**Kick-off: low-profile transport AGV**

Our warehouse customers still push picked totes by hand between picking, packing and dispatch. They want a driverless carrier with a plain flat load deck that runs nose first along a taped route, among people on foot. We expect to build 200 a year. It is a middle-priced product: cost matters, but not ahead of safety or uptime.

What it must do:
- Carry 300 kg, in stacks of totes with a 600 x 400 mm footprint.
- Load surface no higher than 450 mm, for loading by hand.
- At most 850 mm wide and 1.6 m long. Idle vehicles are parked under shelving with 550 mm clear.
- Under 200 kg empty.
- At least 50 m a minute, fully loaded, and round bends of 1 m radius.
- Work an 8-hour shift on one charge. The electrical rating is 25.6 V and 900 W, to suit the chargers on site.
- Follow the 30 mm magnetic tape, and read the 13.56 MHz floor tags, that customers have already laid.
- Floors are dry indoor concrete with slopes up to 3 %, joints with 1.5 mm steps, and door sills up to 5 mm.
- Protect people to ISO 3691-4. An emergency stop must be in reach at the nose, at the tail and from both sides.
- One person must be able to push a dead vehicle out of the aisle, with its load on and no power.
- The battery must come out without unloading the deck.

We have our own sheet-metal, welding, machining, paint and assembly shops. Within a day's drive there are suppliers for castings, plastics, rubber, springs, profiles, electronics and the usual catalogue parts.

## Design

I start with the weights. I budget 150 kg for the vehicle, but work the drive out at 167 kg in case the budget slips, so 467 kg laden. On a 3 % slope that needs 137 N, rolling resistance at 2 % takes 92 N, and a gentle 0.3 m/s² takes 140 N: 369 N in all. The floor joints are harder. A 125 mm rear wheel that starts against a 1.5 mm step needs 0.22 of its load. With about 2010 N on the rear axle that is 450 N, and slope and rolling bring it to some 630 to 680 N. That start sizes the drive.

**Steering from the nose**

Two fixed drive wheels at mid-length would be simple, but the tail would then swing out nearly 700 mm behind the axle. A single driven wheel needs a second motor just to steer. I put two driven wheels in a swivelling unit near the nose and fixed wheels 740 mm behind it. The speed difference between the two tyres steers the unit, and the tail overhangs its axle by only 90 mm. A 1 m bend needs asin(740/1000) = 48° of swivel; the stops are at 90°.

**Keeping the drive on the floor**

The unit slides 10 mm up and down on four 20 mm posts, and rocks 4° each way on a fore-and-aft pin, so both tyres stay down. Four springs of about 173 N plus the unit's 33 kg press the tyres down with 1010 N. At a friction of 0.5 that grips to 505 N, too little for the joint. Stiffer springs are no way out. For 630 N the tyres need 1260 N, which makes 932 Nm about the rear axle. The empty vehicle's own weight makes about 900 Nm, so its front casters would lift.

So the payload has to help. Both front casters sit on a rocker that pivots in the side rails, 58 mm behind the caster axles and 80 mm ahead of the drive axle. Its tail presses on the sprung carrier between track rollers. The tyres then take 58/138 = 42 % of whatever rests on the pivot. With the load centred on the deck they carry 1620 N and grip to 810 N. A cross tube ties the two rocker arms together, so the vehicle does not roll on them.

**Power in 230 mm**

There are 230 mm between the tyres. A 400 W servo with its planetary gearbox is 205 mm long, so two will not fit end to end on the axle line. I lay them across the unit, one ahead of the axle and one behind, each with its tail through a window in the opposite side plate. A 10:1 gearbox and a chain on 12 and 24 teeth give 20:1. The wheel turns at 3000/20 = 150 rpm, or 0.98 m/s. Torque is 1.27 x 20 x 0.85 = 21.6 Nm a wheel, 691 N for the pair. I hold the drive to 24 Nm, 768 N, just under the laden grip.

Running straight, with totes lengthwise from the deck's front edge, a tyre carries about 940 N, 71 mm outboard of its outer bearing. That bends the 20 mm C45 axle to 940 x 71 / 785 = 85 MPa. When the brakes lock, tyre and chain pull on it as well, which makes 87 Nm and 111 MPa. Fatigue at the bearing seat still has to be worked out. Each axle runs in two 6204 bearings in one aluminium housing. The swivel has two 40 mm tapered roller bearings on a hollow shaft. Five torsion cables pass up through it and have 0.7 m free, so full lock twists them 130° a metre.

**Frame and covers**

A 10 mm plate floor of this size would weigh 73 kg before any stiffening. The rails, cross members, beams and uprights take 8.1 m of 40 x 40 x 2.5 tube, about 23 kg. If the two rails alone carried all 467 kg at mid-span, 820 mm between supports, they would see about 113 MPa, against 235 for S235. Fatigue of the welds is to be calculated before release. The 3 mm S355 deck lies on four bearers with gaps of 126 mm at most.

At 200 a year, sawn tube and laser-cut, bent sheet need no dedicated dies. The nose cowl is the main exception, as its double curves don't suit a press brake. An injection mould would never pay back, so I vacuum form 5 mm ABS, which asks for draft and round edges and thins to about 3.2 mm. A ribbed steel plate lies under its flat top, because someone will stand there. Shafts, hubs and housings are turned. The tyres are moulded onto grooved, knurled hubs.

**People in the aisle**

The safety scanner sits low in a slot under the cowl. The slot's back wall falls away at 35° each side, which leaves 250° of view. Behind the scanner's fields there is a rubber safety edge round the nose. A safety relay chooses the scanner's field from wheel speed and steering angle, and takes no orders from the control board. From 0.98 m/s a ramp of 1 m/s² takes 0.48 m plus reaction. I estimate 0.9 m for the worst failed ramp and set the full-speed field to 1.4 m. One emergency stop is on the nose panel, and one is in each upper corner of the tail.

**A dead vehicle**

The motor brakes are spring-applied, so without power the drive wheels are locked. Releasing them by hand would still leave 20:1 gearing to push. Instead, a hand-cranked worm jack tilts the rocker: 20 turns press the casters down and lift the tyres about 8 mm clear. With the totes at the deck's front edge, the casters carry 2900 N at 58 mm from the pivot, and drive unit and springs press with 1120 N at 80 mm. Over the jack's lever of 95 mm that is 2.7 kN of its 5 kN. Pushed tail first, the casters swing round and make it about 4.4 kN, and a 1.5 mm joint adds 0.25 x 2700 x 125 / 95 = 0.9 kN. That is too much, so a stronger jack has to be chosen. Its self-locking screw holds the tilt. A switch keeps the drives dead while it is off its home position. The crank is kept inside the battery door.

**Battery, wiring and assembly**

The 25.6 V, 60 Ah pack holds 1536 Wh, or 10 hours at an average of 150 W. It hangs low under the frame's cross members and slides out through a door on the right, under a loaded deck. Most of the power electrics are on one plate above it, wired on the bench and slid in from the tail. Breakers, fuse and safety relay are reached through a lid in the rear panel. Signal cables run forward in a tray on the left to a junction box in the nose.

The frame is welded and coated first. The rocker, wheels and battery tray are hung from it, the finished drive unit is lifted in from below, and then come jack, electrics, nose, battery, panels, deck and cowl.

**Against the brief**

- 300 kg on 600 x 400 totes: met for static strength, with 113 of 235 MPa in the rails and, for a quarter of the load mid-gap on a 126 mm strip, 123 of 355 in the deck. The signal lamp stands on the deck, but leaves about 676 x 500 mm flat ahead of it. A longer flat load would foul it.
- Load height: met, 400 mm.
- Width and length: met, 768 mm over the safety edge, and 1412 mm from the edge to the tail's stop buttons.
- Parking height: met, about 457 mm with the lamp folded by hand over the empty deck. Upright it is 597 mm and hits the shelf, so it needs a switch that keeps the vehicle out until it is folded.
- Mass: estimated at 150 kg, with up to 167 allowed for; to be weighed.
- Speed and bends: met, 59 m a minute, 59/1.14 = 52 in the bend, where the outer tyre runs at 1.14 m, and 48° of the 90° swivel.
- Shift and rating: 10 hours by calculation, but 8.2 once the pack has aged to 80 %, to be tested; an average above 150 W needs a larger pack; two 400 W motors and 100 W of controls make 900 W.
- Tape and tags: a 16-point tape sensor sits 30 mm above the floor and a 13.56 MHz reader 35 mm. Their range at full speed isn't shown; it has to be tried on a customer's floor, and they go lower if it falls short.
- Slopes and joints: met by calculation with the load centred, 680 N of 768; further forward there is more grip to spare.
- 5 mm sills: missed in part. It should roll over one at 0.3 m/s, but the rear wheels need 2010 x 0.43 = 860 N to start against one, more than the grip. Routes must not stop it there, yet the scanner will when someone steps in front. A question to the buyer, to be settled before release: can each sill get wedges 170 mm long, a slope of 5/170 = 3 %? If not, larger rear wheels have to be worked out, which changes the frame, and the drive tyres' own start against a sill has to be tried: the climb alone takes 0.43 of their 0.5 friction.
- ISO 3691-4: to be assessed, with a laden braking trial first. Stops in reach: met at nose and tail. From mid-length beside it the nearest is some 0.75 m off; if people can't reach that, each side needs its own.
- Pushing a dead vehicle: met on the level, with about 92 N once it rolls, but missed on slopes, and tail first over joints until the jack is stronger. From rest against a joint it takes several hundred newtons, so it must be rolled back first. Raised, it has no brake, so on a slope it must be chocked first. Before release the rear wheels need one that, while the drive is raised, comes on when the person lets go. It must stop the rolling vehicle, so it needs clearly more than the 137 N of a 3 % slope, tried there with the load on; it adds cost and mass. Its shoes, linkage and hand lever still have to be worked out.
- Battery out under load: met, its top at 148 mm passes under the side rail at 155.
- Cost: not costed; a priced parts list for 200 a year has to come first.

Some weak spots stay open. The chain guards run only 17 mm off the floor, 12 over a sill. A caster clears the nose base by about 3 mm at its worst, which welding can use up: the tolerances have to be added up, and the slot wall moved forward if they don't fit. The cowl's screws bear directly on ABS and need washers. The board's serial lines need a discharge test, and suppressors if they fail it.

Two more are dealt with. Edges left square from the laser would cut hands and wear leads, so all laser-cut sheet is brushed round along its edges, to 0.5 mm, before it is bent and painted. And both battery leads bend round the cut end of the battery tray's wall, 1.5 mm off it. Chafed through there, the plus lead would short the battery ahead of the main fuse, so a clip-on nylon strip covers that end. It is glued as well, because the battery can rub on it as it slides out.

The rear brake, the stronger jack, the lamp's switch and the washers under the cowl's screws aren't in the model that follows yet, and it still has the 125 mm rear wheels, not larger ones.

design.py (build123d, millimetres) builds the pieces and their assembly, and ends with product, the parts list, where each made piece names the folder of its shop programs. Its other words: bodies: what moves as one, the first standing still; joins: how the copies of a body hold; joints: a tree, each at 0 in the pose drawn; stops: copies that meet at the end of a range; loops: pins that close a linkage; couples: gears, screws, belts and cables; followers: pushed along until they touch; rolls: how it runs on the floor; springs: their two ends; cables: drawn only; order: each copy with the way it comes from, and how far; show: about six seconds of the product at work; along: threaded on before the wire is fixed; pushed: stays until it is moved on; carries: the load of its use; yearly: how many are made in a year; spec: the ratings, loads, sizes and flows of such a product; drives: what moves each axis; tools: tool points with their payload; unit: two parts of one bought reducer or screw; tolerances: datums, sizes and fits that matter, by piece. Part 1 of 5:

FILE: design.py
"""Low-profile one-way AGV. The nose points to -y; y = 0 is the cowl's front and x = 0 the centre line."""
import functools
import math

from build123d import *


# ---------------------------------------------------------------- body
length = 1350
half_width = 345
deck_z = 400
deck_flat = 252  # half the width of the load face
slope = 27  # of the deck's shoulders and of the cowl
seam_y = 400  # between cowl and deck
seam_gap = 1
skirt_z = 25  # ground clearance
deck_t, deck_r, deck_hem_z, deck_screw_z = 3, 6, 321, 331
cover_gap, cover_pad, cover_slot = 2, (5.5, 14, 3), 11  # deck and cowl stand clear of the weldments, on foam pads; steel covers have slots
skin_t = 1.5  # side panels, rear panel and door
side_flange, rear_flange, rear_flange_half = 25, 20, 315  # turned in along their lower edges
skin_screw_z, low_screw_z = 295, 105
rail_screw_ys = (470, 790, 1180)
rear_screw_xs = (-250, 0, 250)
door_y, door_w, door_top, door_gap = 980, 312, 165, 2
hinge_zs, hinge_leaf, hinge_h, hinge_t = (66, 126), 20, 40, 5
hinge_holes = [(12, z) for z in (-12, 12)]
latch_y, latch_z, latch_d, latch_deep = 848, 122, 19, 18
service_at, service_opening, service_lap = (8, 251), (276, 92), (20, 7)  # in the rear panel, behind the breakers, fuse and safety relay

# ---------------------------------------------------------------- nose
cowl_z, cowl_half, cowl_r, cowl_draft, cowl_edge_r = 240, 348, 150, 1.5, 10
cowl_wall = 3.2  # what forming leaves of a 5 mm sheet
plateau_half, plateau_y, plateau_r, plateau_z = 258, 195, 80, 393  # where the slope ends
plateau_rise, plateau_angle, plateau_edge_r = 3, 50, 7  # the plateau and its screw stay under the load face
cowl_screw_z, cowl_top_screw_y = 247, 378
cowl_screw_ys, cowl_side_screw_z = (200, 375), 252
band_z, band_top, band_t, band_inset = 195, 260, 2, 5.5
light_z, light_h, light_arc = 218, 23, 52  # each window is centred on its corner
lens_t, lens_h, lens_arc = 3, 33, 57
carrier_r, carrier_h, led_t, led_h = 126, 34, 3, 12
soffit_notch = (150, 255)  # half its width, and its front
base_z, base_r, base_t, base_end = 80, 150, 3, 540
wall_y, wall_flat, wall_angle = 120, 85, 35  # the back of the scanner's slot
weld_land, caster_relief = 6, 90  # the base plate's land is cut away where a caster swings past
hatch_at, hatch_w, hatch_l, hatch_screws = (227, 93), 114, 92, (99, 76)
scanner_y, scanner_plate_at, scanner_plate, scanner_plate_t = 50, (-13, 59), (126, 104), 2
scanner_plate_screws = [(-55, y) for y in (37, -37)]  # both on the left of the scanner
scanner_foot, scanner_body, scanner_neck = (100, 92, 10), (96, 88, 22), (80, 74, 12)
scanner_window, scanner_cap, scanner_optics_y = (62, 72, 50), (74, 10), 5
scanner_blend, scanner_led, scanner_led_xs = 1.2, (7, 4, 0.8), (14, 24)  # two status lamps on its front
scanner_screws, scanner_lead_z, scanner_lead_d = (70, 60), 104, 6
bumper_z, bumper_w, bumper_h, bumper_end = 36, 39, 30, 510
rail_w, rail_h, rail_back, rail_wall, rail_mouth = 8, 22, 2, 1.5, 16
edge_plug_d, rail_lead_hole, skirt_lead_hole = 10, 12, 13  # the safety edge's round M8 plug passes both holes
rail_front_xs, rail_side_ys, bumper_lead_x = (-150, -50, 50, 150), (200, 335, 470), 175

# ---------------------------------------------------------------- operator's panel; u runs across it and v up the slope
panel_y, panel_w, panel_h, panel_r, panel_t = 98, 298, 162, 30, 2
control_u, control_vs = 128, (59, 8, -43)
control_d, control_hole = 22, 22.3  # IEC 60947-5-1
stop_deep = 46
socket_hole, socket_flange, socket_screws = 24, (26, 31, 2), (9.5, 12)  # D-size chassis socket
screen_v, screen_bezel, screen_glass, display, display_u = 2, (213, 132, 5), (197, 114), (154, 86), -12
key_u, key_vs, key_d = 86, (-48, -34, -19, 0, 19, 34, 48), 8
screen_case, screen_screws, screen_clamp, jack_x, jack_l = (190, 112, 36), (150, 64), (220, 20, 4), 103, 40
studs, stud_hole, nut_relief, cowl_window, cowl_lobe = (140, 146), 4.8, 8, (250, 128), 31

# ---------------------------------------------------------------- signal lamp
lamp_y, lamp_flange, lamp_post, lamp_hinge_z, lamp_tongue = 1122, (90, 5), (48, 40, 42), 30, 22
lamp_neck, lamp_socket, lamp_lens, lamp_cap = (33, 55), (48, 80), (46, 101), (49, 181)  # diameter, and where it starts
lamp_h, lamp_cheek_r, lamp_blend = 196, 18, 3
lamp_rim, lamp_dish, lamp_flange_ring = (51, 3), (36, 0.6), 84  # a rim at each end of the lens, a dish in the cap, a ring round the flange
lamp_seam, lamp_socket_seams, lamp_cap_seam = (0.8, 1.2), (90, 97), 188  # depth and width, and where they lie
lamp_spigot, lamp_bead = (42, 2), (44, 2)  # lock the lens to stem and cap
lamp_circle, gasket_hole = 70, 26
grommet_hole, grommet_bore = 20, 7  # a plug passes the bare hole, and the split grommet goes in after it
gasket_t, gasket_squeezed = 1.5, 1.2

# ---------------------------------------------------------------- frame
tube_size, tube_wall, tube_r = 40, 2.5, 5
crush_d, crush_wall = 16, 2.5  # welded in and dressed flush where a bolt passes through a tube
ladder_z, beam_z = 175, 327  # middles of the lower and upper tubes
frame_front, frame_end = 310, 1348
bay_ys = (830, 1130)  # cross members each side of the battery
deck_beam_y, beam_pitch = 980, 188
bearer_w, bearer_wall, bearer_xs = 30, 2, (-230, -78, 78, 230)
arm_x, arm_screw_y, soffit_screw_x, driver_hole = 60, 165, 200, 16
hanger_z, rear_hanger_y = 40, 1160
pad, pad_offset = (130, 96, 12), 13
caster_x, caster_y, caster_d, caster_trail = 240, 350, 100, 32
rear_x, wheelbase, rear_d, idler_w = 250, 740, 125, 38
caster_plate, caster_holes, caster_h, rear_h = (100, 85, 5), (80, 60), 128, 155  # catalogue plate and overall heights
duct, duct_z, duct_ys = (40, 25, 2), 206, (408, 765)  # cable tray
support_t, support_inset, rib_t, rib_y, rib_tip = 3, 12, 4, 220, 12  # a steel plate on four ribs lies under the whole plateau
p_clip_reach, p_clip_w, p_clip_t, arm_clip_y, tray_clip_xs = 11, 12, 1.5, 195, (240, 80)  # cable clips
beam_clip_xs, vent_d = (180, 0, -180), 4

# ---------------------------------------------------------------- drive unit, about the swivel's axis
swivel_y = 520
track, wheel_d, wheel_w, hub_d, tread_draft = 280, 125, 50, 110, 1
hub_boss, hub_bowl = (40, 15), (94, 30)
hub_groove, hub_groove_zs = (2, 6), (-15, 0, 15)  # depth and width; with a knurl on the rim they key the tyre
box_x, side_t, box_y, box_top = 76, 6, 164, 128
end_y, end_t, end_top, end_screw_zs = 150, 10, 105, (37, 93)
pivot_y, pivot_t, pivot_shoulder, pivot_screw_zs, base_screw_x = 40, 12, 105, (45, 92), 45
motor_y, motor_z, chain_slack = 112, 76, 5
tension_at, tension_l = (62, 70), 35  # a jack screw in each pivot plate pushes the gearbox along its slots
motor_size, motor_pilot, motor_circle, motor_shaft_d = 60, 50, 70, 14  # 60-frame servo flange
motor_l, gearbox_l, output_l, gear_ratio = 135, 70, 28, 10
motor_plug, motor_plug_x, motor_plug_ys, motor_plug_z = (34, 16), 89, (121, 103), 136
chain_pitch, roller_d, chain_links, chain_x, tooth_w = 9.525, 6.35, 42, 97.35, 5.3  # ISO 606 06B
pinion_teeth, pinion_hub, pinion_x, sprocket_teeth, sprocket_hub = 12, 25, 84, 24, 40
axle_d, axle_head, axle_thread, axle_thread_l = 20, (26, 5), 16, 26
wheel_bearing, bearing_gap, spacer_d, collar_l = (20, 47, 14), 34, 27, 7  # 6204-2RS C3
axle_key, axle_key_x, pinion_key, pinion_key_x = (6, 45), 107.5, (5, 16), 93  # DIN 6885 A
housing_d, housing_bore, housing_circle = 74, 40, 61
guard_x, guard_zs, guard_ys, guard_lip, guard_end = 110, (18.5, 107), (-46, 144), 24, 20  # its inside, clear of the connecting link
guard_screw_ys, guard_screw_z = (45, 125), 119
box_clip_along, pair_reach, motor_lead_ds, sensor_lead_d = 38, 16, (9, 6), 5  # clips on the pivot plates' slopes
motor_lanes = (40, 20)  # x of a motor's power and encoder leads at the driver
tape_sensor, sensor_z, sensor_screw_x, sensor_screw_z, sensor_lead_x = (148, 20, 36), 30, 45, 57, -60
rock_z, rock_range, rock_pin_d, rock_bush = 120, 4, 16, (20, 28, 2)
rock_stop_x, stop_pin_d, stop_pin_deep, housing_pin_d = 36, 10, 22, 5
dowel_slot = (6, 5.04)  # length and width; it lies along the line of a box side's two dowels, and takes up their distance
rock_play = 0.12  # the bushes close by their grip
bush_grip, pin_grip = 0.06, 0.03  # dowel holes are reamed under size
axle_grip, cone_play = 0.01, 0.01  # bearing seats, ground to k5 and, for the cones that the nut sets, h6
yoke_z, yoke_w, yoke_t, yoke_r, yoke_lug, yoke_circle, end_play = 173, 90, 8, 10, 18, 64, 0.7
swivel_bearing, cup_w, roller_ds, swivel_range = (40, 68, 19), 14.5, (52, 59), 90  # 32008
shaft_flange, shaft_shoulder, shaft_bore, shaft_nut, gear_seat = (84, 23), 50, 30, (58, 11), (37, 20)
liner_bore, liner_l, liner_flange, liner_grip = 27, 52, (36, 3), 0.08
gear_hub, gear_pin, encoder_hub, encoder_set_screw = 56, (4, 12), 22, 3
shaft_pitch, shaft_thread_l, yoke_spigot, encoder_shaft_d = 1.5, 11, 5, 6
swivel_pilot, swivel_flange, swivel_body, swivel_rib, swivel_circle = 90, (118, 10), 84, (60, 4), 104
shield_t, buffer_r, buffer_pin_d, buffer_size = 2, 70, 16, (24, 20)
gear_module, gear_teeth, encoder_teeth, gear_w, gear_backlash = 1.5, 72, 40, 8, 0.15
encoder_size, encoder_circle, encoder_screw_x, bracket_t = (38, 32), 30, 40, 2
carrier_z, carrier_t, top_t, top_bolt_x = 197, 10, 10, 122
post_pitch, post_d, post_thread, travel = (190, 120), 20, 10, 10
post_seat_d, post_seat, sleeve_float, sleeve_screw_hole = 20.01, 4, 0.8, 6.2  # each post is piloted in an H7 seat of the top plate; its sleeve floats until it is tightened on the post
ball_bush, stop_washer = (20, 32, 42), (10.5, 40, 4)  # LM20UU, two on each post; full pull puts 890 N on each and the brakes 1130 N, of a static rating of 1370
sleeve_d, sleeve_flange, sleeve_below, sleeve_rib, sleeve_circle = 40, (66, 12), 10, 26, 54
spring_d, spring_wire, spring_coils, spring_free = 52, 4.5, 7, 109  # 173 N each as fitted; the bogie adds the payload's share
clip_groove, clip_t = (12, 1.35), 1.3  # DIN 6799
cable_clamp, saddle_t, clamp_y, clamp_screw_x, lane_squeeze = (15, 18), 6, 786, 74, 0.5
encoder_lane, encoder_clip_y, carrier_tail = -60, 155, (44, 168)  # the steering encoder's lead is clipped to the carrier's tail
cable_lanes = {0: sensor_lead_d, encoder_lane: sensor_lead_d, **{s * x: d for s in (1, -1) for x, d in zip(motor_lanes, motor_lead_ds)}}  # x and diameter of the drive unit's leads
edge_guard = (570, 7, 2)  # length, grip and wall, on the electrical plate's front edge
tray_guard = (40, 7, 1)  # the same, on the end of the battery tray's wall, where both battery leads bend round it

# ---------------------------------------------------------------- bogie: it carries both casters, and its tail presses on the carrier
bogie_y, bogie_t = 440, 10  # its pivot, in the side rails: 58 behind the casters' axles and 80 ahead of the drive's
bogie_tube_y, bogie_tube_half, bogie_lap, bogie_heel = 282, 160, 40, 25
bogie_toe, bogie_waist, bogie_rim = (357, 146), (412, 185), 15  # y and z where an arm passes under cross member and soffit
horn_y, horn_z, horn_w, horn_h, horn_r = 470, 270, 36, 28, 40  # the crowned face that the lift pushes
boss_d, bogie_bush, bogie_float = 25, (18, 24, 1), 0.5
shoulder_screw, shoulder_thread, shoulder_head = (16, 25), (12, 18), (24, 11)  # ISO 7379
track_roller, roller_stud, roller_collar = (22, 12), (10, 23), (17.5, 0.6)  # KR 22
carrier_ear_w, ear_gap, roller_play = 50, 2, 1.2  # each ear of the carrier runs between two rollers, free at full tilt in plate as rolled

# ---------------------------------------------------------------- drive lift: a self-locking jack tilts the bogie, which raises the braked wheels 8 off the floor
lift_stroke, lift_gap, lift_lead = 20, 13, 1  # at home the spindle is clear of the horn through the whole travel; mm a turn
lift_case, lift_case_drop, lift_screws, lift_pilot = (72, 80, 62), 9, (52, 60), (29, 12)  # 5 kN worm screw jack
lift_spindle_d, lift_pad, lift_tail, lift_tube, lift_cap_t = 18, (24, 10), (30, 10), 35, 10
worm_offset, worm, worm_stub, lift_pin_d = 25, (30, 50), (11, 24), 4
lift_plate, lift_plate_t = (125, 115), 8
lift_d, lift_end, lift_square, lift_hole = 20, (15, 14), 11, 24  # the square ends behind the right panel, where only the crank reaches it
lift_switch, lift_switch_plug, lift_switch_gap = (12, 50), (14, 25), 1.5
crank_d, crank_reach, crank_throw, crank_socket, crank_grip = 10, 70, 63, (20, 25), (22, 80)  # on the shaft, its arm runs 42 clear of the body
crank_at, crank_clip_h, crank_clip_reach = (900, 104), 13, 15  # it is kept inside the locked battery door

# ---------------------------------------------------------------- battery and electrics
battery, battery_x, tray_z, tray_t, tray_w, tray_flange = (400, 240, 118), 303, 28, 2, 244, 41  # its walls steer the pegs into their holes
tray_screw_xs, strap_z, strap_h, strap_pitch = (-60, 100, 260), 75, 30, 290
peg, peg_hole, peg_pitch, peg_z = (10, 8), 11.5, 80, 22  # locate the battery in the tray's back stop and in the strap
battery_plug, pole_pitch = (320, 1057, 124), 18
reader, reader_y, reader_z, reader_spacer, reader_screws = (80, 56, 25), 782, 35, 12, (64, 40)
reader_bracket_t, reader_bracket_screws = 3, (50, 112)
plate_ys, plate_half, plate_t, plate_lip, plate_screw_x = (770, 1240), 290, 2, 15, 270
driver_at, driver, driver_screws = (0, 930), (170, 120, 45), (184, 90)
board_at, board, board_r, board_screws, standoff_l = (-195, 935), (150, 120, 1.6), 3, (138, 108), 12
board_front = {"nose": -38, "reader": -4, "tape": 50}  # sockets along the front edge
board_rear = {"lamp": -54, "radio": -35, "speaker": -14, "safety": 10, "supply": 31, "can": 51}
contactor_at, contactor, fuse_at, fuse = (65, 1070), (46, 50, 55), (168, 1180), (32, 80, 30)
radio_at, radio = (-228, 1190), (64, 80, 28)
resistor_at, resistor, precharge_at, precharge = (190, 890), (115, 40, 20), (140, 1070), (28, 20, 15)
logic_x, chopper_y = -8, 955  # the driver's plugs for its 24 V logic supply and for the brake resistor
din_y, din_xs, din_h = 1185, (-150, 135), 7.5  # EN 60715 rail 35 x 7.5
relay_x, relay, converter_x, converter = -110, (68, 100, 85), -50, (40, 90, 80)
relay_pitch = (22, 20)  # of its plugs, across and up
terminal_x, terminal, breaker_xs, breaker = 15, (40, 54, 42), (65, 84, 103), (18, 84, 62)
terminal_z, plug_l = 25, 8  # above the plate
junction_y, junction = 215, (196, 50, 30)
rear_z, isolator_x, charge_x, speaker_x, antenna_x = 250, 205, 268, -200, -272
isolator, charge, speaker = (60, 60, 50), (44, 44, 30), (84, 84, 32)
tail_stop_x, tail_stop_z = 272, 362  # an emergency stop in each upper corner of the tail, in reach from its side too

UP, DOWN, RIGHT, LEFT, FRONT, REAR = (0, 0, 1), (0, 0, -1), (1, 0, 0), (-1, 0, 0), (0, -1, 0), (0, 1, 0)
ON = (Align.CENTER, Align.CENTER, Align.MIN)
UNDER = (Align.CENTER, Align.CENTER, Align.MAX)
SIDES = (1, -1)
PITCH = {3: 0.5, 4: 0.7, 5: 0.8, 6: 1, 8: 1.25, 10: 1.5, 12: 1.75, 16: 2}
CLINCH = {4: (5.4, 7.9), 5: (6.4, 8.7)}  # hole and head of a clinch nut
RIVET_NUT = {4: (6, 8.5), 5: (7, 10), 6: (9, 12)}  # hole, and length as set
CLEAR = {3: 3.4, 4: 4.5, 5: 5.5, 6: 6.6, 8: 9, 10: 11}
LOOSE = {4: 5.5, 5: 6.6, 6: 8}  # where the thread lies in a weldment


def sin(a):
    return math.sin(math.radians(a))


def cos(a):
    return math.cos(math.radians(a))


def tan(a):
    return math.tan(math.radians(a))


# ---------------------------------------------------------------- sizes that follow from those above
half_tube = tube_size / 2
frame_half = half_width - deck_t
rail_x = frame_half - half_tube
cross_l = 2 * (frame_half - tube_size)
ladder_top, ladder_under, beam_top, beam_under = ladder_z + half_tube, ladder_z - half_tube, beam_z + half_tube, beam_z - half_tube
front_cross_y, rear_cross_y, rail_y = frame_front + half_tube, frame_end - half_tube, (frame_front + frame_end) / 2
drive_beam_ys = (swivel_y - beam_pitch / 2, swivel_y + beam_pitch / 2)
upright_ys = (*drive_beam_ys, deck_beam_y, rear_cross_y)
hangers = ((1, swivel_y), (-1, swivel_y), (-1, rear_hanger_y))  # side and y; the fourth is the hinge post
bearer_h, bearer_ys = deck_z - deck_t - beam_top, (drive_beam_ys[0] - half_tube, frame_end - 2)
rear_y = swivel_y + wheelbase
plateau_top = plateau_z + plateau_rise
support_z = plateau_top - cowl_wall - support_t
rib_xs = [x - math.copysign((bearer_w + rib_t) / 2, x) for x in bearer_xs]
deck_half = half_width + cover_gap
shoulder_z = deck_z - (deck_half - deck_flat) * tan(slope)
cowl_end, deck_y = seam_y - seam_gap, seam_y + seam_gap
wing_y = wall_y + (half_width - wall_flat) * tan(wall_angle)
band_half, band_r = cowl_half - band_inset, cowl_r - band_inset
soffit_top = band_z + band_t
bay_y = sum(bay_ys) / 2
hinge_y, hinge_x = door_y + (door_w + door_gap) / 2, frame_half + skin_t + hinge_t
plate_z = ladder_top + plate_t
lamp_z = deck_z + gasket_squeezed
tray_rear = bay_y + tray_w / 2 + tray_t
plus_z, minus_z = (battery_plug[2] + s * pole_pitch / 2 for s in SIDES)
tray_clips = [(tray_clip_xs[0], plus_z, 1), *[(x, minus_z, -1) for x in tray_clip_xs]]  # x and z of a lead, and the side on which its stud lies
reader_lead_at = (board_at[0] + board_front["reader"], reader_y + 8)
board_z = ladder_top + standoff_l
axle_z = wheel_d / 2
side_x = box_x + side_t
placing_dowel, clocking_dowel = ((s * housing_circle / 2, axle_z) for s in SIDES)
axle_x = box_x - 2 * wheel_bearing[2] - bearing_gap  # where the axle's head meets the inner bearing
hub_l = hub_boss[1] + wheel_w - hub_bowl[1]
hub_x = (track - wheel_w) / 2 - hub_boss[1]
chain_centres = math.hypot(motor_y, motor_z - axle_z)
chain_way = (0, motor_y / chain_centres, (motor_z - axle_z) / chain_centres)
pivot_top = rock_z + rock_bush[0] + 2
pivot_slope = math.degrees(math.atan2(pivot_top - pivot_shoulder, box_x - rock_bush[0]))
lug_y = pivot_y + pivot_t + rock_bush[2] + end_play
rock_grip = lug_y + yoke_t + 0.4  # from the middle to a clip
rock_stop_z = rock_z - (yoke_lug + stop_pin_d / 2 + rock_stop_x * sin(rock_range)) / cos(rock_range)
buffer_angle = swivel_range + math.degrees(math.asin((buffer_size[0] + stop_pin_d) / 2 / buffer_r))
carrier_top = carrier_z + carrier_t
upper_bearing_z = carrier_z + swivel_bearing[2] + swivel_rib[1]
shaft_nut_z = upper_bearing_z + swivel_bearing[2] + shield_t
gear_z = shaft_nut_z + shaft_nut[1] + 2
gear_hub_h = gear_seat[1] - gear_w
encoder_y = gear_module * (gear_teeth + encoder_teeth) / 2
encoder_z = gear_z - 3
top_z = beam_under - top_t
spring_z = carrier_top + sleeve_flange[1]
sleeve_z, sleeve_top = carrier_z - sleeve_below, top_z - travel
post_z = sleeve_z - travel
bogie_inner, bogie_outer = caster_x - bogie_t / 2, caster_x + bogie_t / 2
boss_x = bogie_outer + bogie_bush[2] + bogie_float
boss_seat = shoulder_screw[1] - (boss_x - bogie_inner + bogie_float)
roller_zs = (carrier_top + track_roller[0] / 2, carrier_z - roller_play - track_roller[0] / 2)  # the upper one presses, the lower one lifts
lift_face_y = drive_beam_ys[1] + half_tube + lift_plate_t
lift_y, lift_z, lift_range = lift_face_y + lift_case[2] / 2, horn_z - worm_offset, 360 * lift_stroke / lift_lead
lift_home = -lift_case[2] - lift_stroke - lift_tail[1]  # the spindle's tail, from the jack's face
lift_shaft_x, lift_pin_x = caster_x + lift_case[0] / 2 + 1, caster_x + (lift_case[0] + worm_stub[1]) / 2
panel_plane = Plane((0, panel_y, plateau_z - (plateau_y - panel_y) * tan(slope)), x_dir=RIGHT, z_dir=(0, -sin(slope), cos(slope)))


# ---------------------------------------------------------------- sketches and features
def facing(at, way, x=None):
    """The place of something whose own z points that way."""
    return Plane(at, x_dir=x, z_dir=way).location


def grid(w, l, z=0, at=(0, 0)):
    return [(at[0] + a * w / 2, at[1] + b * l / 2, z) for b in SIDES for a in SIDES]


def circle_of(d, z=0, start=45, count=4):
    return [(d / 2 * cos(start + k * 360 / count), d / 2 * sin(start + k * 360 / count), z) for k in range(count)]


def holes(points, way, d, depth):
    """Holes from points on a face that looks that way."""
    with Locations(*[facing(p, way) for p in points]):
        Cylinder(d / 2, depth, align=UNDER, mode=Mode.SUBTRACT)


def blind_holes(points, way, d, depth, core, core_depth):
    """Tapped or reamed to depth, in a deeper drilled hole."""
    holes(points, way, d, depth)
    holes(points, way, core, core_depth)
    with Locations(*[facing(Vector(p) - Vector(way) * core_depth, way) for p in points]):
        Cone(0, core / 2, core / 2 / tan(59), align=UNDER, mode=Mode.SUBTRACT)


def tapped(points, way, d, depth):
    blind_holes(points, way, d, depth, d - PITCH[d], depth + 3 * PITCH[d])


def block(size, at=(0, 0, 0), r=0, mode=Mode.ADD):
    """A block standing on at, with round upright edges."""
    with BuildSketch(Plane(at), mode=Mode.PRIVATE) as plan:
        RectangleRounded(size[0], size[1], r) if r else Rectangle(size[0], size[1])
    extrude(plan.sketch, amount=size[2], dir=UP, mode=mode)


def rounds(z, *steps, mode=Mode.ADD):
    """Round steps (diameter, length) along z, one after the other."""
    for d, long in steps:
        with Locations((0, 0, z)):
            Cylinder(d / 2, long, align=ON, mode=mode)
        z += long


def rims(piece, *places):
    """The round edges at (diameter, z)."""
    return [e for e in piece.edges().filter_by(GeomType.CIRCLE) for d, z in places
            if abs(2 * e.radius - d) < 0.09 and (e.arc_center - Vector(0, 0, z)).length < 0.001]


def grooves(d, deep, wide, zs, mode=Mode.SUBTRACT):
    """Rings round z, just inside the diameter d."""
    with BuildSketch(*[Plane.XY.offset(z - wide / 2) for z in zs], mode=Mode.PRIVATE) as rings:
        Circle(d / 2)
        Circle(d / 2 - deep, mode=Mode.SUBTRACT)
    extrude(rings.sketch, amount=wide, dir=UP, mode=mode)


def plugs(points, way, size=(12, 10)):
    with Locations(*[facing(p, way, REAR if way[0] else RIGHT) for p in points]):
        Box(*size, plug_l, align=ON)


def rounded_path(points, radii):
    """Straights and arcs along points, with a radius at each corner."""
    points = [Vector(p) for p in points]
    edges, last = [], points[0]
    for before, corner, after, r in zip(points, points[1:], points[2:], radii):
        way_in, way_out = (corner - before).normalized(), (after - corner).normalized()
        lead = r * tan(way_in.get_angle(way_out) / 2)
        edges += [Edge.make_line(last, corner - way_in * lead), Edge.make_tangent_arc(corner - way_in * lead, way_in, last := corner + way_out * lead)]
    return [*edges, Edge.make_line(last, points[-1])]


def strip(points, t, r):
    """Section of bent sheet: one face runs through points, the metal lies to its left, r is the inside radius."""
    near = [Vector(p) for p in points]
    lefts = [Vector(UP).cross(b - a).normalized() for a, b in zip(near, near[1:])]
    far = [p + (m + n) * (t / (1 + m.dot(n))) for p, m, n in zip(near, lefts[:1] + lefts, lefts + lefts[-1:])]
    outside = [m.cross(n).Z > 0 for m, n in zip(lefts, lefts[1:])]
    section = Face(Wire([*rounded_path(near, [r + t * o for o in outside]), Edge.make_line(near[-1], far[-1]),
                         *rounded_path(far, [r + t * (not o) for o in outside]), Edge.make_line(far[0], near[0])]))
    return section if section.normal_at().Z > 0 else -section


def sector(r, t, arc):
    """Section of a rolled strip about +x, r inside."""
    a, b, c, d = [(q * cos(arc / 2), s * q * sin(arc / 2)) for q, s in ((r, -1), (r + t, -1), (r + t, 1), (r, 1))]
    return Face(Wire([Edge.make_line(a, b), Edge.make_three_point_arc(b, (r + t, 0), c), Edge.make_line(c, d), Edge.make_three_point_arc(d, (r, 0), a)]))


def mirrored(half):
    """An outline from its right or left half."""
    return [*half, *[(-x, y) for x, y in half[::-1]]]


def nose_line(half, front, end):
    return [(-half, end), (-half, front), (half, front), (half, end)]


def nose_plan(half, front, r, end):
    """The nose seen from above: two round corners, cut square at end."""
    with BuildSketch(mode=Mode.PRIVATE) as plan:
        Polygon(*nose_line(half, front, end), align=None)
        fillet(plan.vertices().group_by(Axis.Y)[0], r)
    return plan.sketch


def tube_section(w=tube_size, h=tube_size, wall=tube_wall):
    with BuildSketch(Plane.YZ, mode=Mode.PRIVATE) as section:
        RectangleRounded(w, h, tube_r)
        RectangleRounded(w - 2 * wall, h - 2 * wall, tube_r - wall, mode=Mode.SUBTRACT)
    return section.sketch


def gear_section(teeth):
    """Involute teeth, 20 degrees, with one tooth on +x."""
    pitch_r = gear_module * teeth / 2
    base, root, tip = pitch_r * cos(20), pitch_r - 1.25 * gear_module, pitch_r + gear_module
    involute = lambda r: math.degrees(math.tan(a := math.acos(min(base / r, 1))) - a)
    half = lambda r: 90 / teeth - math.degrees(gear_backlash / 2 / pitch_r) + involute(pitch_r) - involute(r)
    spot = lambda r, a: (r * cos(a), r * sin(a))
    edges = []
    for a in (k * 360 / teeth for k in range(teeth)):
        rise, fall = ([spot(r, a + s * half(r)) for r in (root, pitch_r, tip)] for s in (-1, 1))
        edges += [Edge.make_three_point_arc(*rise), Edge.make_line(rise[2], fall[2]), Edge.make_three_point_arc(*fall[::-1]),
                  Edge.make_line(fall[0], spot(root, a + 360 / teeth - half(root)))]
    return Face(Wire(edges))


def keyway_depth(bore, key_w):
    """From the axis, DIN 6885."""
    return bore / 2 + key_w / 2 - 0.2


def keyway(bore, key_w, z, long):
    """A hub's keyway on +x."""
    depth = keyway_depth(bore, key_w)
    block((depth, key_w, long), (depth / 2, 0, z), mode=Mode.SUBTRACT)


# ---------------------------------------------------------------- frame; each tube lies along its own x
def make_side_rail():
    with BuildPart() as rail:
        extrude(tube_section(), amount=(frame_end - frame_front) / 2, both=True)
        holes([(y - rail_y, -half_tube, 0) for y in rail_screw_ys], FRONT, RIVET_NUT[5][0], tube_wall)
        holes([(bogie_y - rail_y, -half_tube, 0)], FRONT, boss_d, tube_size)
    return rail.part


def make_front_cross_member():
    with BuildPart() as member:
        extrude(tube_section(), amount=cross_l / 2, both=True)
        holes([(s * soffit_screw_x, 0, half_tube) for s in SIDES], UP, RIVET_NUT[5][0], tube_wall)
    return member.part


def make_bay_cross_member():
    with BuildPart() as member:
        extrude(tube_section(), amount=cross_l / 2, both=True)
        holes([(s * plate_screw_x, 0, half_tube) for s in SIDES], UP, RIVET_NUT[5][0], tube_wall)
        holes([(x, 0, -half_tube) for x in tray_screw_xs], DOWN, RIVET_NUT[6][0], tube_wall)
    return member.part


def make_rear_cross_member():
    with BuildPart() as member:
        extrude(tube_section(), amount=cross_l / 2, both=True)
        holes([(x, half_tube, 0) for x in rear_screw_xs], REAR, RIVET_NUT[5][0], tube_wall)
    return member.part


def make_drive_beam():
    with BuildPart() as beam:
        extrude(tube_section(), amount=cross_l / 2, both=True)
        holes([(s * top_bolt_x, 0, half_tube) for s in SIDES], UP, crush_d, tube_size)
        holes([(0, 0, -half_tube)], DOWN, vent_d, tube_wall)
    return beam.part


def make_deck_beam():
    with BuildPart() as beam:
        extrude(tube_section(), amount=cross_l / 2, both=True)
        holes([(x, half_tube, 0) for x in rear_screw_xs], REAR, RIVET_NUT[5][0], tube_wall)
        holes([(x, -half_tube, 0) for x in beam_clip_xs], FRONT, RIVET_NUT[5][0], tube_wall)
    return beam.part


def make_upright():
    with BuildPart() as upright:
        extrude(tube_section(), amount=beam_top - ladder_top)
        holes([(z - ladder_top, 0, half_tube) for z in (skin_screw_z, deck_screw_z)], UP, RIVET_NUT[5][0], tube_wall)
    return upright.part


def make_hanger():
    with BuildPart() as hanger:
        extrude(tube_section(), amount=ladder_under - hanger_z)
        holes([(low_screw_z - hanger_z, 0, half_tube)], UP, RIVET_NUT[5][0], tube_wall)
    return hanger.part


def make_hinge_post():
    with BuildPart() as post:
        extrude(tube_section(), amount=ladder_under - hanger_z)
        holes([(z - hanger_z, rear_hanger_y - y, half_tube) for y, z in hinge_points(1)], UP, RIVET_NUT[4][0], tube_wall)
    return post.part


def make_nose_arm():
    with BuildPart() as arm:
        extrude(tube_section(), amount=frame_front - wall_y - base_t)
        holes([(arm_screw_y - wall_y - base_t, 0, half_tube)], UP, RIVET_NUT[5][0], tube_wall)
        holes([(arm_clip_y - wall_y - base_t, 0, -half_tube)], DOWN, RIVET_NUT[5][0], tube_wall)
    return arm.part


def make_deck_bearer():
    with BuildPart() as bearer:
        extrude(tube_section(bearer_w, bearer_h, bearer_wall), amount=bearer_ys[1] - bearer_ys[0])
    return bearer.part


def make_crush_tube():
    with BuildPart() as tube:
        rounds(-tube_size, (crush_d, tube_size))
        rounds(-tube_size, (crush_d - 2 * crush_wall, tube_size), mode=Mode.SUBTRACT)
    return tube.part


def make_wheel_pad():
    with BuildPart() as plate:
        block(pad, (pad_offset, 0, 0), 6)
        holes(grid(*caster_holes), DOWN, 8, pad[2])
    return plate.part


def make_cable_tray():
    w, h, t = duct
    with BuildPart() as tray:
        with BuildSketch(Plane.XZ):
            add(strip([(0, h), (0, 0), (w, 0), (w, h)], t, t))
        extrude(amount=duct_ys[0] - duct_ys[1])
    return tray.part


# ---------------------------------------------------------------- nose base
def make_base_plate():
    behind = base_t + weld_land
    knee = (wall_flat - behind * tan(wall_angle / 2), wall_y + behind)
    caster_along = (caster_x - wall_flat) * cos(wall_angle) + (caster_y - wall_y) * sin(wall_angle)
    with BuildPart() as plate:
        with BuildSketch() as plan:
            Polygon(*mirrored([(frame_half, base_t), (frame_half, knee[1] + (frame_half - knee[0]) * tan(wall_angle)), knee]), align=None)
            fillet(plan.vertices().group_by(Axis.Y)[0], base_r - base_t)
            with Locations(hatch_at):
                RectangleRounded(hatch_w + 2, hatch_l + 2, 5, mode=Mode.SUBTRACT)
            with Locations((0, scanner_y)):
                RectangleRounded(scanner_screws[0] + 14, scanner_screws[1] + 14, 6, mode=Mode.SUBTRACT)  # room for the scanner's screws
            with Locations(*[Pos(s * wall_flat, wall_y) * Rot(0, 0, s * wall_angle) * Pos(s * caster_along, behind) for s in SIDES]):
                RectangleRounded(caster_relief, 2 * weld_land, base_t, mode=Mode.SUBTRACT)
        extrude(amount=base_t)
        holes([Vector(scanner_plate_at) + p for p in scanner_plate_screws], DOWN, CLINCH[4][0], base_t)
    return plate.part


def make_base_skirt():
    z = bumper_z - skirt_z
    with BuildPart() as skirt:
        extrude(strip(nose_line(half_width, 0, base_end), base_t, base_r - base_t), amount=base_z - skirt_z)
        holes([(x, 0, z) for x in rail_front_xs], FRONT, CLINCH[4][0], base_t)
        holes([(bumper_lead_x, 0, z)], FRONT, skirt_lead_hole, base_t)
        for s in SIDES:
            holes([(s * half_width, y, z) for y in rail_side_ys], (s, 0, 0), CLINCH[4][0], base_t)
    return skirt.part


def make_slot_wall():
    with BuildPart() as wall:
        extrude(strip(mirrored([(-half_width, cowl_end), (-half_width, wing_y), (-wall_flat, wall_y)]), base_t, base_t), amount=band_z - base_z)
        holes([(0, wall_y, scanner_lead_z - base_z)], FRONT, grommet_hole, base_t)
    return wall.part


def make_hatch_frame():
    with BuildPart() as frame:
        block((hatch_w + 14, hatch_l + 14, base_t), r=12)
        block((hatch_screws[0] - 16, hatch_screws[1] - 8, base_t), r=10, mode=Mode.SUBTRACT)
        holes(grid(*hatch_screws), DOWN, CLINCH[4][0], base_t)
    return frame.part


def make_hatch():
    with BuildPart() as hatch:
        block((hatch_w, hatch_l, base_t), r=4)
        holes(grid(*hatch_screws), DOWN, CLEAR[4], base_t)
    return hatch.part


def make_scanner_plate():
    with BuildPart() as plate:
        block((*scanner_plate, scanner_plate_t), r=6)
        holes(scanner_plate_screws + grid(*scanner_screws, at=(-scanner_plate_at[0], scanner_y - scanner_plate_at[1])), DOWN, CLEAR[4], scanner_plate_t)
    return plate.part


def bumper_path():
    return Wire(rounded_path(nose_line(half_width, 0, bumper_end), [base_r] * 2))


def bumper_start():
    """The plane of the bumper's section, with x outward from the skirt."""
    return Plane((-half_width, bumper_end, 0), x_dir=LEFT, z_dir=REAR)


def rail_outline():
    h, mouth = rail_h / 2, rail_mouth / 2
    half = [(0, h), (rail_w, h), (rail_w, mouth), (rail_w - rail_wall, mouth), (rail_w - rail_wall, h - rail_wall), (rail_back, h - rail_wall)]
    return [*[(u, -v) for u, v in half], *half[::-1]]


def make_bumper_rail():
    with BuildPart() as rail:
        with BuildSketch(bumper_start()):
            Polygon(*rail_outline(), align=None)
        sweep(path=bumper_path())
        holes([(x, 0, 0) for x in rail_front_xs], REAR, LOOSE[4], rail_back)
        holes([(bumper_lead_x, 0, 0)], REAR, rail_lead_hole, rail_back)
        for s in SIDES:
            holes([(s * half_width, y, 0) for y in rail_side_ys], (-s, 0, 0), LOOSE[4], rail_back)
    return rail.part


# ---------------------------------------------------------------- band and corner lights
def corners(z=0):
    """The centre of each nose corner, with x toward the middle of its arc."""
    return [Pos(s * (cowl_half - cowl_r), cowl_r, z) * Rot(0, 0, s * 45 - 90) for s in SIDES]


def make_band():
    with BuildPart() as band:
        extrude(strip(nose_line(band_half, band_inset, cowl_end), band_t, band_r - band_t), amount=band_top - band_z)
        with BuildSketch(*corners(light_z - band_z)):
            add(sector(band_r - 2 * band_t, 3 * band_t, light_arc))
        extrude(amount=light_h / 2, both=True, mode=Mode.SUBTRACT)
        holes([(0, band_inset, cowl_screw_z - band_z)], FRONT, CLINCH[4][0], band_t)
        for s in SIDES:
            holes([(s * band_half, y, cowl_side_screw_z - band_z) for y in cowl_screw_ys], (s, 0, 0), CLINCH[4][0], band_t)
    return band.part


def soffit_screw_points(z=0):
    return [(s * x, y, z) for x, y in ((arm_x, arm_screw_y), (soffit_screw_x, front_cross_y)) for s in SIDES]


def ear_points(size, at=(0, 0), z=0):
    """The two screws of a unit with an ear at each side."""
    return [(at[0] + s * (size[0] / 2 + 8), at[1], z) for s in SIDES]


def make_soffit():
    notch_half, notch_y = soffit_notch
    with BuildPart() as soffit:
        extrude(nose_plan(band_half - band_t, band_inset + band_t, band_r - band_t, cowl_end), amount=band_t)
        block((2 * notch_half, 2 * (cowl_end - notch_y), band_t), (0, cowl_end, 0), 20, Mode.SUBTRACT)
        holes(soffit_screw_points(), DOWN, LOOSE[5], band_t)
        holes(ear_points(junction, (0, junction_y)), DOWN, CLINCH[4][0], band_t)
    return soffit.part


def make_light_carrier():
    with BuildPart() as carrier:
        extrude(sector(carrier_r, band_t, lens_arc), amount=carrier_h)
    return carrier.part


def make_lens():
    with BuildPart() as lens:
        extrude(sector(band_r - band_t - lens_t, lens_t, lens_arc), amount=lens_h / 2, both=True)
    return lens.part


# ---------------------------------------------------------------- cowl and panel
@functools.cache
def cowl_body(inset=0, below=0):
    """The cowl as a solid, inset from its outer face, running on past the seam and below its rim."""
    far = 2 * seam_y
    foot = cowl_z - below
    wall = inset / cos(cowl_draft) - below * tan(cowl_draft)
    lean = (plateau_angle + slope) / 2
    shift = inset / cos((plateau_angle - slope) / 2)
    crease_in, crease_z = shift * sin(lean), plateau_z - shift * cos(lean)
    spread = (crease_z - foot) / tan(slope) - crease_in
    with BuildPart(mode=Mode.PRIVATE) as body:
        with BuildSketch(Plane.XY.offset(foot)):
            add(nose_plan(plateau_half + spread, plateau_y - spread, plateau_r + spread, far + spread))
        extrude(amount=crease_z - foot, taper=90 - slope)
        with BuildSketch(Plane.XY.offset(foot)):
            add(nose_plan(cowl_half - wall, wall, cowl_r - wall, far - 100))
        extrude(amount=deck_z - foot, taper=cowl_draft, mode=Mode.INTERSECT)
        fillet([e for e in body.edges() if e.center().Y < far - 120 and e.bounding_box().min.Z > foot + 1 and e.bounding_box().max.Z < crease_z - 1], cowl_edge_r - inset)
        with BuildSketch(Plane.XY.offset(crease_z)):
            add(nose_plan(plateau_half - crease_in, plateau_y + crease_in, plateau_r - crease_in, far - 150))
        extrude(amount=plateau_top - inset - crease_z, taper=90 - plateau_angle)
        split(bisect_by=Plane.XZ.offset(-seam_y - 60), keep=Keep.TOP)
        fillet(body.faces().sort_by(Axis.Z)[-1].edges().filter_by(lambda e: e.center().Y < seam_y + 50), plateau_edge_r - inset)
    return body.part


def cowl_opening():
    """What the screen and the two columns of controls need behind the panel."""
    with BuildSketch(mode=Mode.PRIVATE) as opening:
        with Locations((0, screen_v)):
            Rectangle(*cowl_window)
        with Locations(*[(s * control_u, (control_vs[0] + control_vs[2]) / 2 - 3) for s in SIDES]):
            SlotCenterToCenter(control_vs[0] - control_vs[2] + 6, cowl_lobe, rotation=90)
    return opening.sketch


def cowl_holes():
    """Place and size of the holes for the panel's studs, and for the one socket nut that lies beside the opening."""
    return [*[(p, stud_hole) for p in grid(*studs)], (socket_screw_points()[0], nut_relief)]


def cowl_screw_seats(out=0):
    """Where each screw meets the cowl's outer face, and the way it points."""
    front, side = ((z - cowl_z) * tan(cowl_draft) - out for z in (cowl_screw_z, cowl_side_screw_z))
    return [((0, cowl_top_screw_y, plateau_top), UP), ((0, front, cowl_screw_z), FRONT),
            *[((s * (cowl_half - side), y, cowl_side_screw_z), (s, 0, 0)) for s in SIDES for y in cowl_screw_ys]]


def make_cowl():
    with BuildPart() as cowl:
        add(cowl_body())
        add(cowl_body(cowl_wall, 5), mode=Mode.SUBTRACT)
        split(bisect_by=Plane.XZ.offset(-cowl_end), keep=Keep.TOP)
        with BuildSketch(panel_plane):
            add(cowl_opening())
            for at, d in cowl_holes():
                with Locations(at):
                    Circle(d / 2)
        extrude(amount=cowl_wall + 1, both=True, mode=Mode.SUBTRACT)
        for at, way in cowl_screw_seats(1):
            holes([at], way, LOOSE[4], cowl_wall + 2)
    return cowl.part


def socket_screw_points(z=0):
    return [(control_u - s * socket_screws[0], v + s * socket_screws[1], z) for v in control_vs[::2] for s in SIDES]


def control_points(z=0):
    """Start, reset, emergency stop and selector."""
    return [*[(-control_u, v, z) for v in control_vs], (control_u, control_vs[1], z)]

def make_panel():
    with BuildPart() as panel:
        block((panel_w, panel_h, panel_t), r=panel_r)
        block((screen_case[0] + 2, screen_case[1] + 2, panel_t), (0, screen_v, 0), 2, Mode.SUBTRACT)
        holes(control_points(), DOWN, control_hole, panel_t)
        holes([(control_u, v, 0) for v in control_vs[::2]], DOWN, socket_hole, panel_t)
        holes(socket_screw_points(), DOWN, CLEAR[3], panel_t)
    return panel.part


def make_screen_clamp():
    """Screwed to the screen's back; a jack screw at each end draws the bezel onto the panel."""
    with BuildPart() as clamp:
        block(screen_clamp, r=4)
        holes([(s * screen_screws[0] / 2, 0, 0) for s in SIDES], DOWN, CLEAR[4], screen_clamp[2])
        holes([(s * jack_x, 0, 0) for s in SIDES], DOWN, 4, screen_clamp[2])
    return clamp.part


def make_cowl_support():
    """The plateau lies on it, so a foot or a load there stands on steel."""
    with BuildPart() as support:
        extrude(nose_plan(plateau_half - support_inset, plateau_y + support_inset, plateau_r - support_inset, cowl_end), amount=support_t)
        holes([(0, cowl_top_screw_y, 0)], DOWN, CLINCH[4][0], support_t)
        holes(soffit_screw_points()[2:], DOWN, driver_hole, support_t)
    return support.part


def make_cowl_rib():
    """Stands on the front drive beam, against a deck bearer; x runs aft and y up."""
    root, end = drive_beam_ys[0] - half_tube, drive_beam_ys[0] + half_tube
    with BuildPart() as rib:
        with BuildSketch():
            Polygon((rib_y, support_z), (rib_y, support_z - rib_tip), (root, beam_top), (end, beam_top), (end, support_z), align=None)
        extrude(amount=rib_t)
    return rib.part


# ---------------------------------------------------------------- deck and panels
def make_deck():
    with BuildPart() as deck:
        with BuildSketch(Plane.XZ):
            add(strip(mirrored([(deck_half, deck_hem_z - deck_z), (deck_half, shoulder_z - deck_z), (deck_flat, 0)]), deck_t, deck_r))
        extrude(amount=deck_y - length)
        with BuildSketch(Plane.YZ):
            with Locations(*[(y - deck_y, deck_screw_z - deck_z) for y in upright_ys]):
                SlotOverall(cover_slot, LOOSE[5])
        extrude(amount=deck_half, both=True, mode=Mode.SUBTRACT)
        holes([(0, lamp_y - deck_y, 0)], UP, grommet_hole, deck_t)
        holes([(x, y + lamp_y - deck_y, 0) for x, y, _ in circle_of(lamp_circle)], UP, CLINCH[4][0], deck_t)
    return deck.part


def hinge_points(side):
    """y and z of the screws in the hinges' fixed (1) or moving (-1) leaves."""
    return [(hinge_y + side * y, at + z) for at in hinge_zs for y, z in hinge_holes]


def lower_flange(wide, start, end):
    """The turned-in foot of a panel whose outer face is z = 0."""
    with BuildSketch(Plane.YZ.offset(start), mode=Mode.PRIVATE) as section:
        add(strip([(skirt_z, wide), (skirt_z, 0), (skirt_z + wide, 0)], skin_t, skin_t))
    extrude(section.sketch, amount=end - start)


def round_flange_corners(piece):
    fillet(piece.edges().filter_by(Axis.Y).group_by(Axis.Z)[-1], 6)


def side_panel(side):
    """x runs aft and y up."""
    top, step_y, step_z, foot = deck_hem_z - seam_gap, base_end + seam_gap, base_z + seam_gap, skirt_z + 2 * skin_t
    with BuildSketch(mode=Mode.PRIVATE) as outline:
        Polygon((deck_y, step_z), (step_y, step_z), (step_y, foot), (length, foot), (length, top), (deck_y, top), align=None)
        fillet(outline.vertices().group_by(Axis.Y)[-1], 3)
        with Locations(*[(y, skin_screw_z) for y in upright_ys], *[(y, ladder_z) for y in rail_screw_ys], *[(y, low_screw_z) for s, y in hangers if s == side]):
            SlotOverall(cover_slot, LOOSE[5], mode=Mode.SUBTRACT)
    extrude(outline.sketch, amount=skin_t)
    lower_flange(side_flange, step_y, length)


def make_left_panel():
    with BuildPart() as panel:
        side_panel(-1)
        round_flange_corners(panel)
    return panel.part


def make_right_panel():
    with BuildPart() as panel:
        side_panel(1)
        block((door_w + 2 * door_gap, 2 * (door_top + door_gap), side_flange), (door_y, 0, 0), 6, Mode.SUBTRACT)
        holes(hinge_points(1), DOWN, LOOSE[4], skin_t)
        holes([(lift_y, lift_z)], DOWN, lift_hole, skin_t)
        round_flange_corners(panel)
        mirror(about=Plane.XY.offset(skin_t / 2), mode=Mode.REPLACE)
    return panel.part


def crank_clip_points():
    """y and z of the studs of the two clips: under the crank's shank, and behind its arm."""
    y, z = crank_at
    return [(y + crank_socket[1] + p_clip_w, z - crank_clip_reach), (y + crank_reach + crank_clip_reach, z - crank_throw / 2)]


def make_battery_door():
    with BuildPart() as door:
        block((door_w, door_top - skirt_z, skin_t), (door_y, (door_top + skirt_z) / 2, 0), 4)
        holes(hinge_points(-1), DOWN, CLINCH[4][0], skin_t)
        holes([(latch_y, latch_z)], DOWN, latch_d + 0.3, skin_t)
        holes(crank_clip_points(), DOWN, 5, skin_t)
    return door.part


def rear_unit_screws(size, at=(0, 0), z=0):
    return grid(size[0] - 12, size[1] - 12, z, at)


def lid_screw_points(at=(0, 0)):
    return [(at[0] + s * (service_opening[0] + service_lap[0]) / 2, at[1]) for s in SIDES]


def make_rear_panel():
    """Drawn as seen from inside: x across, y up."""
    inset = deck_t + 0.5
    top, half = deck_z - inset, half_width - inset
    flat = deck_flat - inset * tan(slope / 2)
    with BuildPart() as panel:
        with BuildSketch() as outline:
            Polygon(*mirrored([(half, skirt_z + 2 * skin_t), (half, top - (half - flat) * tan(slope)), (flat, top)]), align=None)
            fillet(outline.vertices(), deck_r)
            with Locations(*[(s * sum(bearer_xs[2:]) / 2, beam_top + bearer_h / 2) for s in SIDES], (0, beam_top + bearer_h / 2)), GridLocations(0, 11, 1, 3):
                SlotOverall(100, 5, mode=Mode.SUBTRACT)  # vents
            with Locations((speaker_x, rear_z)), GridLocations(0, 10, 1, 5):
                SlotOverall(50, 4, mode=Mode.SUBTRACT)
            with Locations(service_at):
                RectangleRounded(*service_opening, 8, mode=Mode.SUBTRACT)
        extrude(amount=skin_t)
        lower_flange(rear_flange, -rear_flange_half, rear_flange_half)
        round_flange_corners(panel)
        holes([(x, z) for x in rear_screw_xs for z in (ladder_z, beam_z)], DOWN, LOOSE[5], skin_t)
        holes(lid_screw_points(service_at), DOWN, CLINCH[4][0], skin_t)
        for x, size in ((isolator_x, isolator), (charge_x, charge), (speaker_x, speaker)):
            holes(rear_unit_screws(size, (x, rear_z)), DOWN, CLEAR[4], skin_t)
        for x, d in ((isolator_x, 42), (charge_x, 30), (antenna_x, 12.5)):
            holes([(x, rear_z)], DOWN, d, skin_t)
        holes([(s * tail_stop_x, tail_stop_z) for s in SIDES], DOWN, control_hole, skin_t)
    return panel.part


def make_service_lid():
    with BuildPart() as lid:
        block((*[size + 2 * lap for size, lap in zip(service_opening, service_lap)], skin_t), r=10)
        holes(lid_screw_points(), DOWN, LOOSE[4], skin_t)
    return lid.part


def make_lamp_gasket():
    with BuildPart() as gasket:
        rounds(0, (lamp_flange[0], gasket_t))
        holes([(0, 0, 0)], DOWN, gasket_hole, gasket_t)
        holes(circle_of(lamp_circle), DOWN, CLEAR[4], gasket_t)
    return gasket.part


# ---------------------------------------------------------------- battery bay and electrical plate
def make_battery_tray():
    """About the middle of the floor's underside, at the door's end."""
    outer, high, back, ear_z = tray_w / 2 + tray_t, ladder_under - tray_z, -battery[0], strap_z - tray_z
    with BuildPart() as tray:
        with BuildSketch(Plane.YZ.offset(-10)):
            add(strip(mirrored([(-outer - tray_flange, high - tray_t), (-outer, high - tray_t), (-outer, 0)]), tray_t, tray_t))
        extrude(amount=back + 18)
        with BuildSketch(Plane.XZ):  # back stop
            add(strip([(back - tray_t, 40), (back - tray_t, 0), (back + 8, 0)], tray_t, tray_t))
        extrude(amount=tray_w / 4, both=True)
        with BuildSketch(Plane.XY.offset(ear_z)):  # ears for the strap
            add(strip([(-10, outer - tray_t), (0, outer - tray_t), (0, strap_pitch / 2 + 10)], tray_t, tray_t))
            mirror(about=Plane.XZ)
        extrude(amount=strap_h / 2, both=True)
        holes([(x - battery_x, y - bay_y, high) for x in tray_screw_xs for y in bay_ys], UP, LOOSE[6], tray_t)
        holes([(back - tray_t, s * peg_pitch / 2, peg_z) for s in SIDES], LEFT, peg_hole, tray_t)
        holes([(0, s * strap_pitch / 2, ear_z) for s in SIDES], RIGHT, CLINCH[5][0], tray_t)
        holes([(s * reader_bracket_screws[0] / 2 - battery_x, -outer, reader_bracket_screws[1] - tray_z) for s in SIDES], FRONT, 5, tray_t)
        holes([(x - battery_x, outer, z + s * p_clip_reach - tray_z) for x, z, s in tray_clips], REAR, 5, tray_t)
    return tray.part


def make_battery_strap():
    with BuildPart() as strap:
        block((strap_pitch + 20, strap_h, base_t), r=6)
        holes([(s * strap_pitch / 2, 0, 0) for s in SIDES], DOWN, CLEAR[5], base_t)
        holes([(s * peg_pitch / 2, 0, 0) for s in SIDES], DOWN, peg_hole, base_t)
    return strap.part


def make_reader_bracket():
    wall, screw_z = bay_y - tray_w / 2 - tray_t - reader_y, reader_bracket_screws[1] - reader_z - reader[2] - reader_spacer
    with BuildPart() as bracket:
        with BuildSketch(Plane.YZ):
            add(strip([(-reader[1] / 2, 0), (wall, 0), (wall, screw_z + 12)], reader_bracket_t, reader_bracket_t))
        extrude(amount=reader[0] / 2, both=True)
        holes(grid(*reader_screws), DOWN, CLINCH[4][0], reader_bracket_t)
        holes([(s * reader_bracket_screws[0] / 2, wall, screw_z) for s in SIDES], REAR, CLEAR[5], reader_bracket_t)
    return bracket.part


def make_reader_spacer():
    with BuildPart() as spacer:
        block((*reader[:2], reader_spacer), r=6)
        holes(grid(*reader_screws), DOWN, CLEAR[4], reader_spacer)
    return spacer.part


def unit_screw_points(z=0):
    """The screws of driver, contactor, fuse holder, radio and the two resistors."""
    eared = ((contactor, contactor_at), (fuse, fuse_at), (radio, radio_at), (resistor, resistor_at), (precharge, precharge_at))
    return [*grid(*driver_screws, z, driver_at), *[p for size, at in eared for p in ear_points(size, at, z)]]


def clamp_screw_points(z=0):
    return [(s * clamp_screw_x, clamp_y, z) for s in SIDES]


def din_screw_points(z=0):
    return [(din_xs[0] + 10, din_y, z), (din_xs[1] - 10, din_y, z)]


def make_electrical_plate():
    with BuildPart() as plate:
        with BuildSketch(Plane.XZ.offset(-plate_ys[0])):
            add(strip(mirrored([(-plate_half, plate_lip), (-plate_half, 0)]), plate_t, plate_t))
        extrude(amount=plate_ys[0] - plate_ys[1])
        holes([(s * plate_screw_x, y, 0) for s in SIDES for y in bay_ys], DOWN, LOOSE[5], plate_t)
        holes(unit_screw_points() + din_screw_points() + clamp_screw_points(), DOWN, CLINCH[4][0], plate_t)
        holes(grid(*board_screws, at=board_at), DOWN, 4.2, plate_t)
        holes([reader_lead_at], DOWN, grommet_hole, plate_t)
    return plate.part


def make_control_board():
    with BuildPart() as card:
        block(board, r=board_r)
        holes(grid(*board_screws), DOWN, 3.2, board[2])
    return card.part


def make_cable_clamp():
    """Grips the six leads from the drive unit on the saddle, each in a notch of its own."""
    with BuildPart() as clamp:
        with BuildSketch(Plane.XZ):
            RectangleRounded(2 * clamp_screw_x + 20, cable_clamp[1], 2, align=(Align.CENTER, Align.MIN))
            for x, d in cable_lanes.items():
                with Locations((x, 0)):
                    Rectangle(d + 1, 2 * (d - lane_squeeze), mode=Mode.SUBTRACT)
        extrude(amount=cable_clamp[0] / 2, both=True)
        holes([(s * clamp_screw_x, 0, 0) for s in SIDES], DOWN, CLEAR[4], cable_clamp[1])
    return clamp.part


def make_cable_saddle():
    """Keeps the clamped leads off the electrical plate and above its edge."""
    with BuildPart() as saddle:
        block((2 * clamp_screw_x + 20, cable_clamp[0], saddle_t), r=2)
        holes([(s * clamp_screw_x, 0, 0) for s in SIDES], DOWN, CLEAR[4], saddle_t)
    return saddle.part
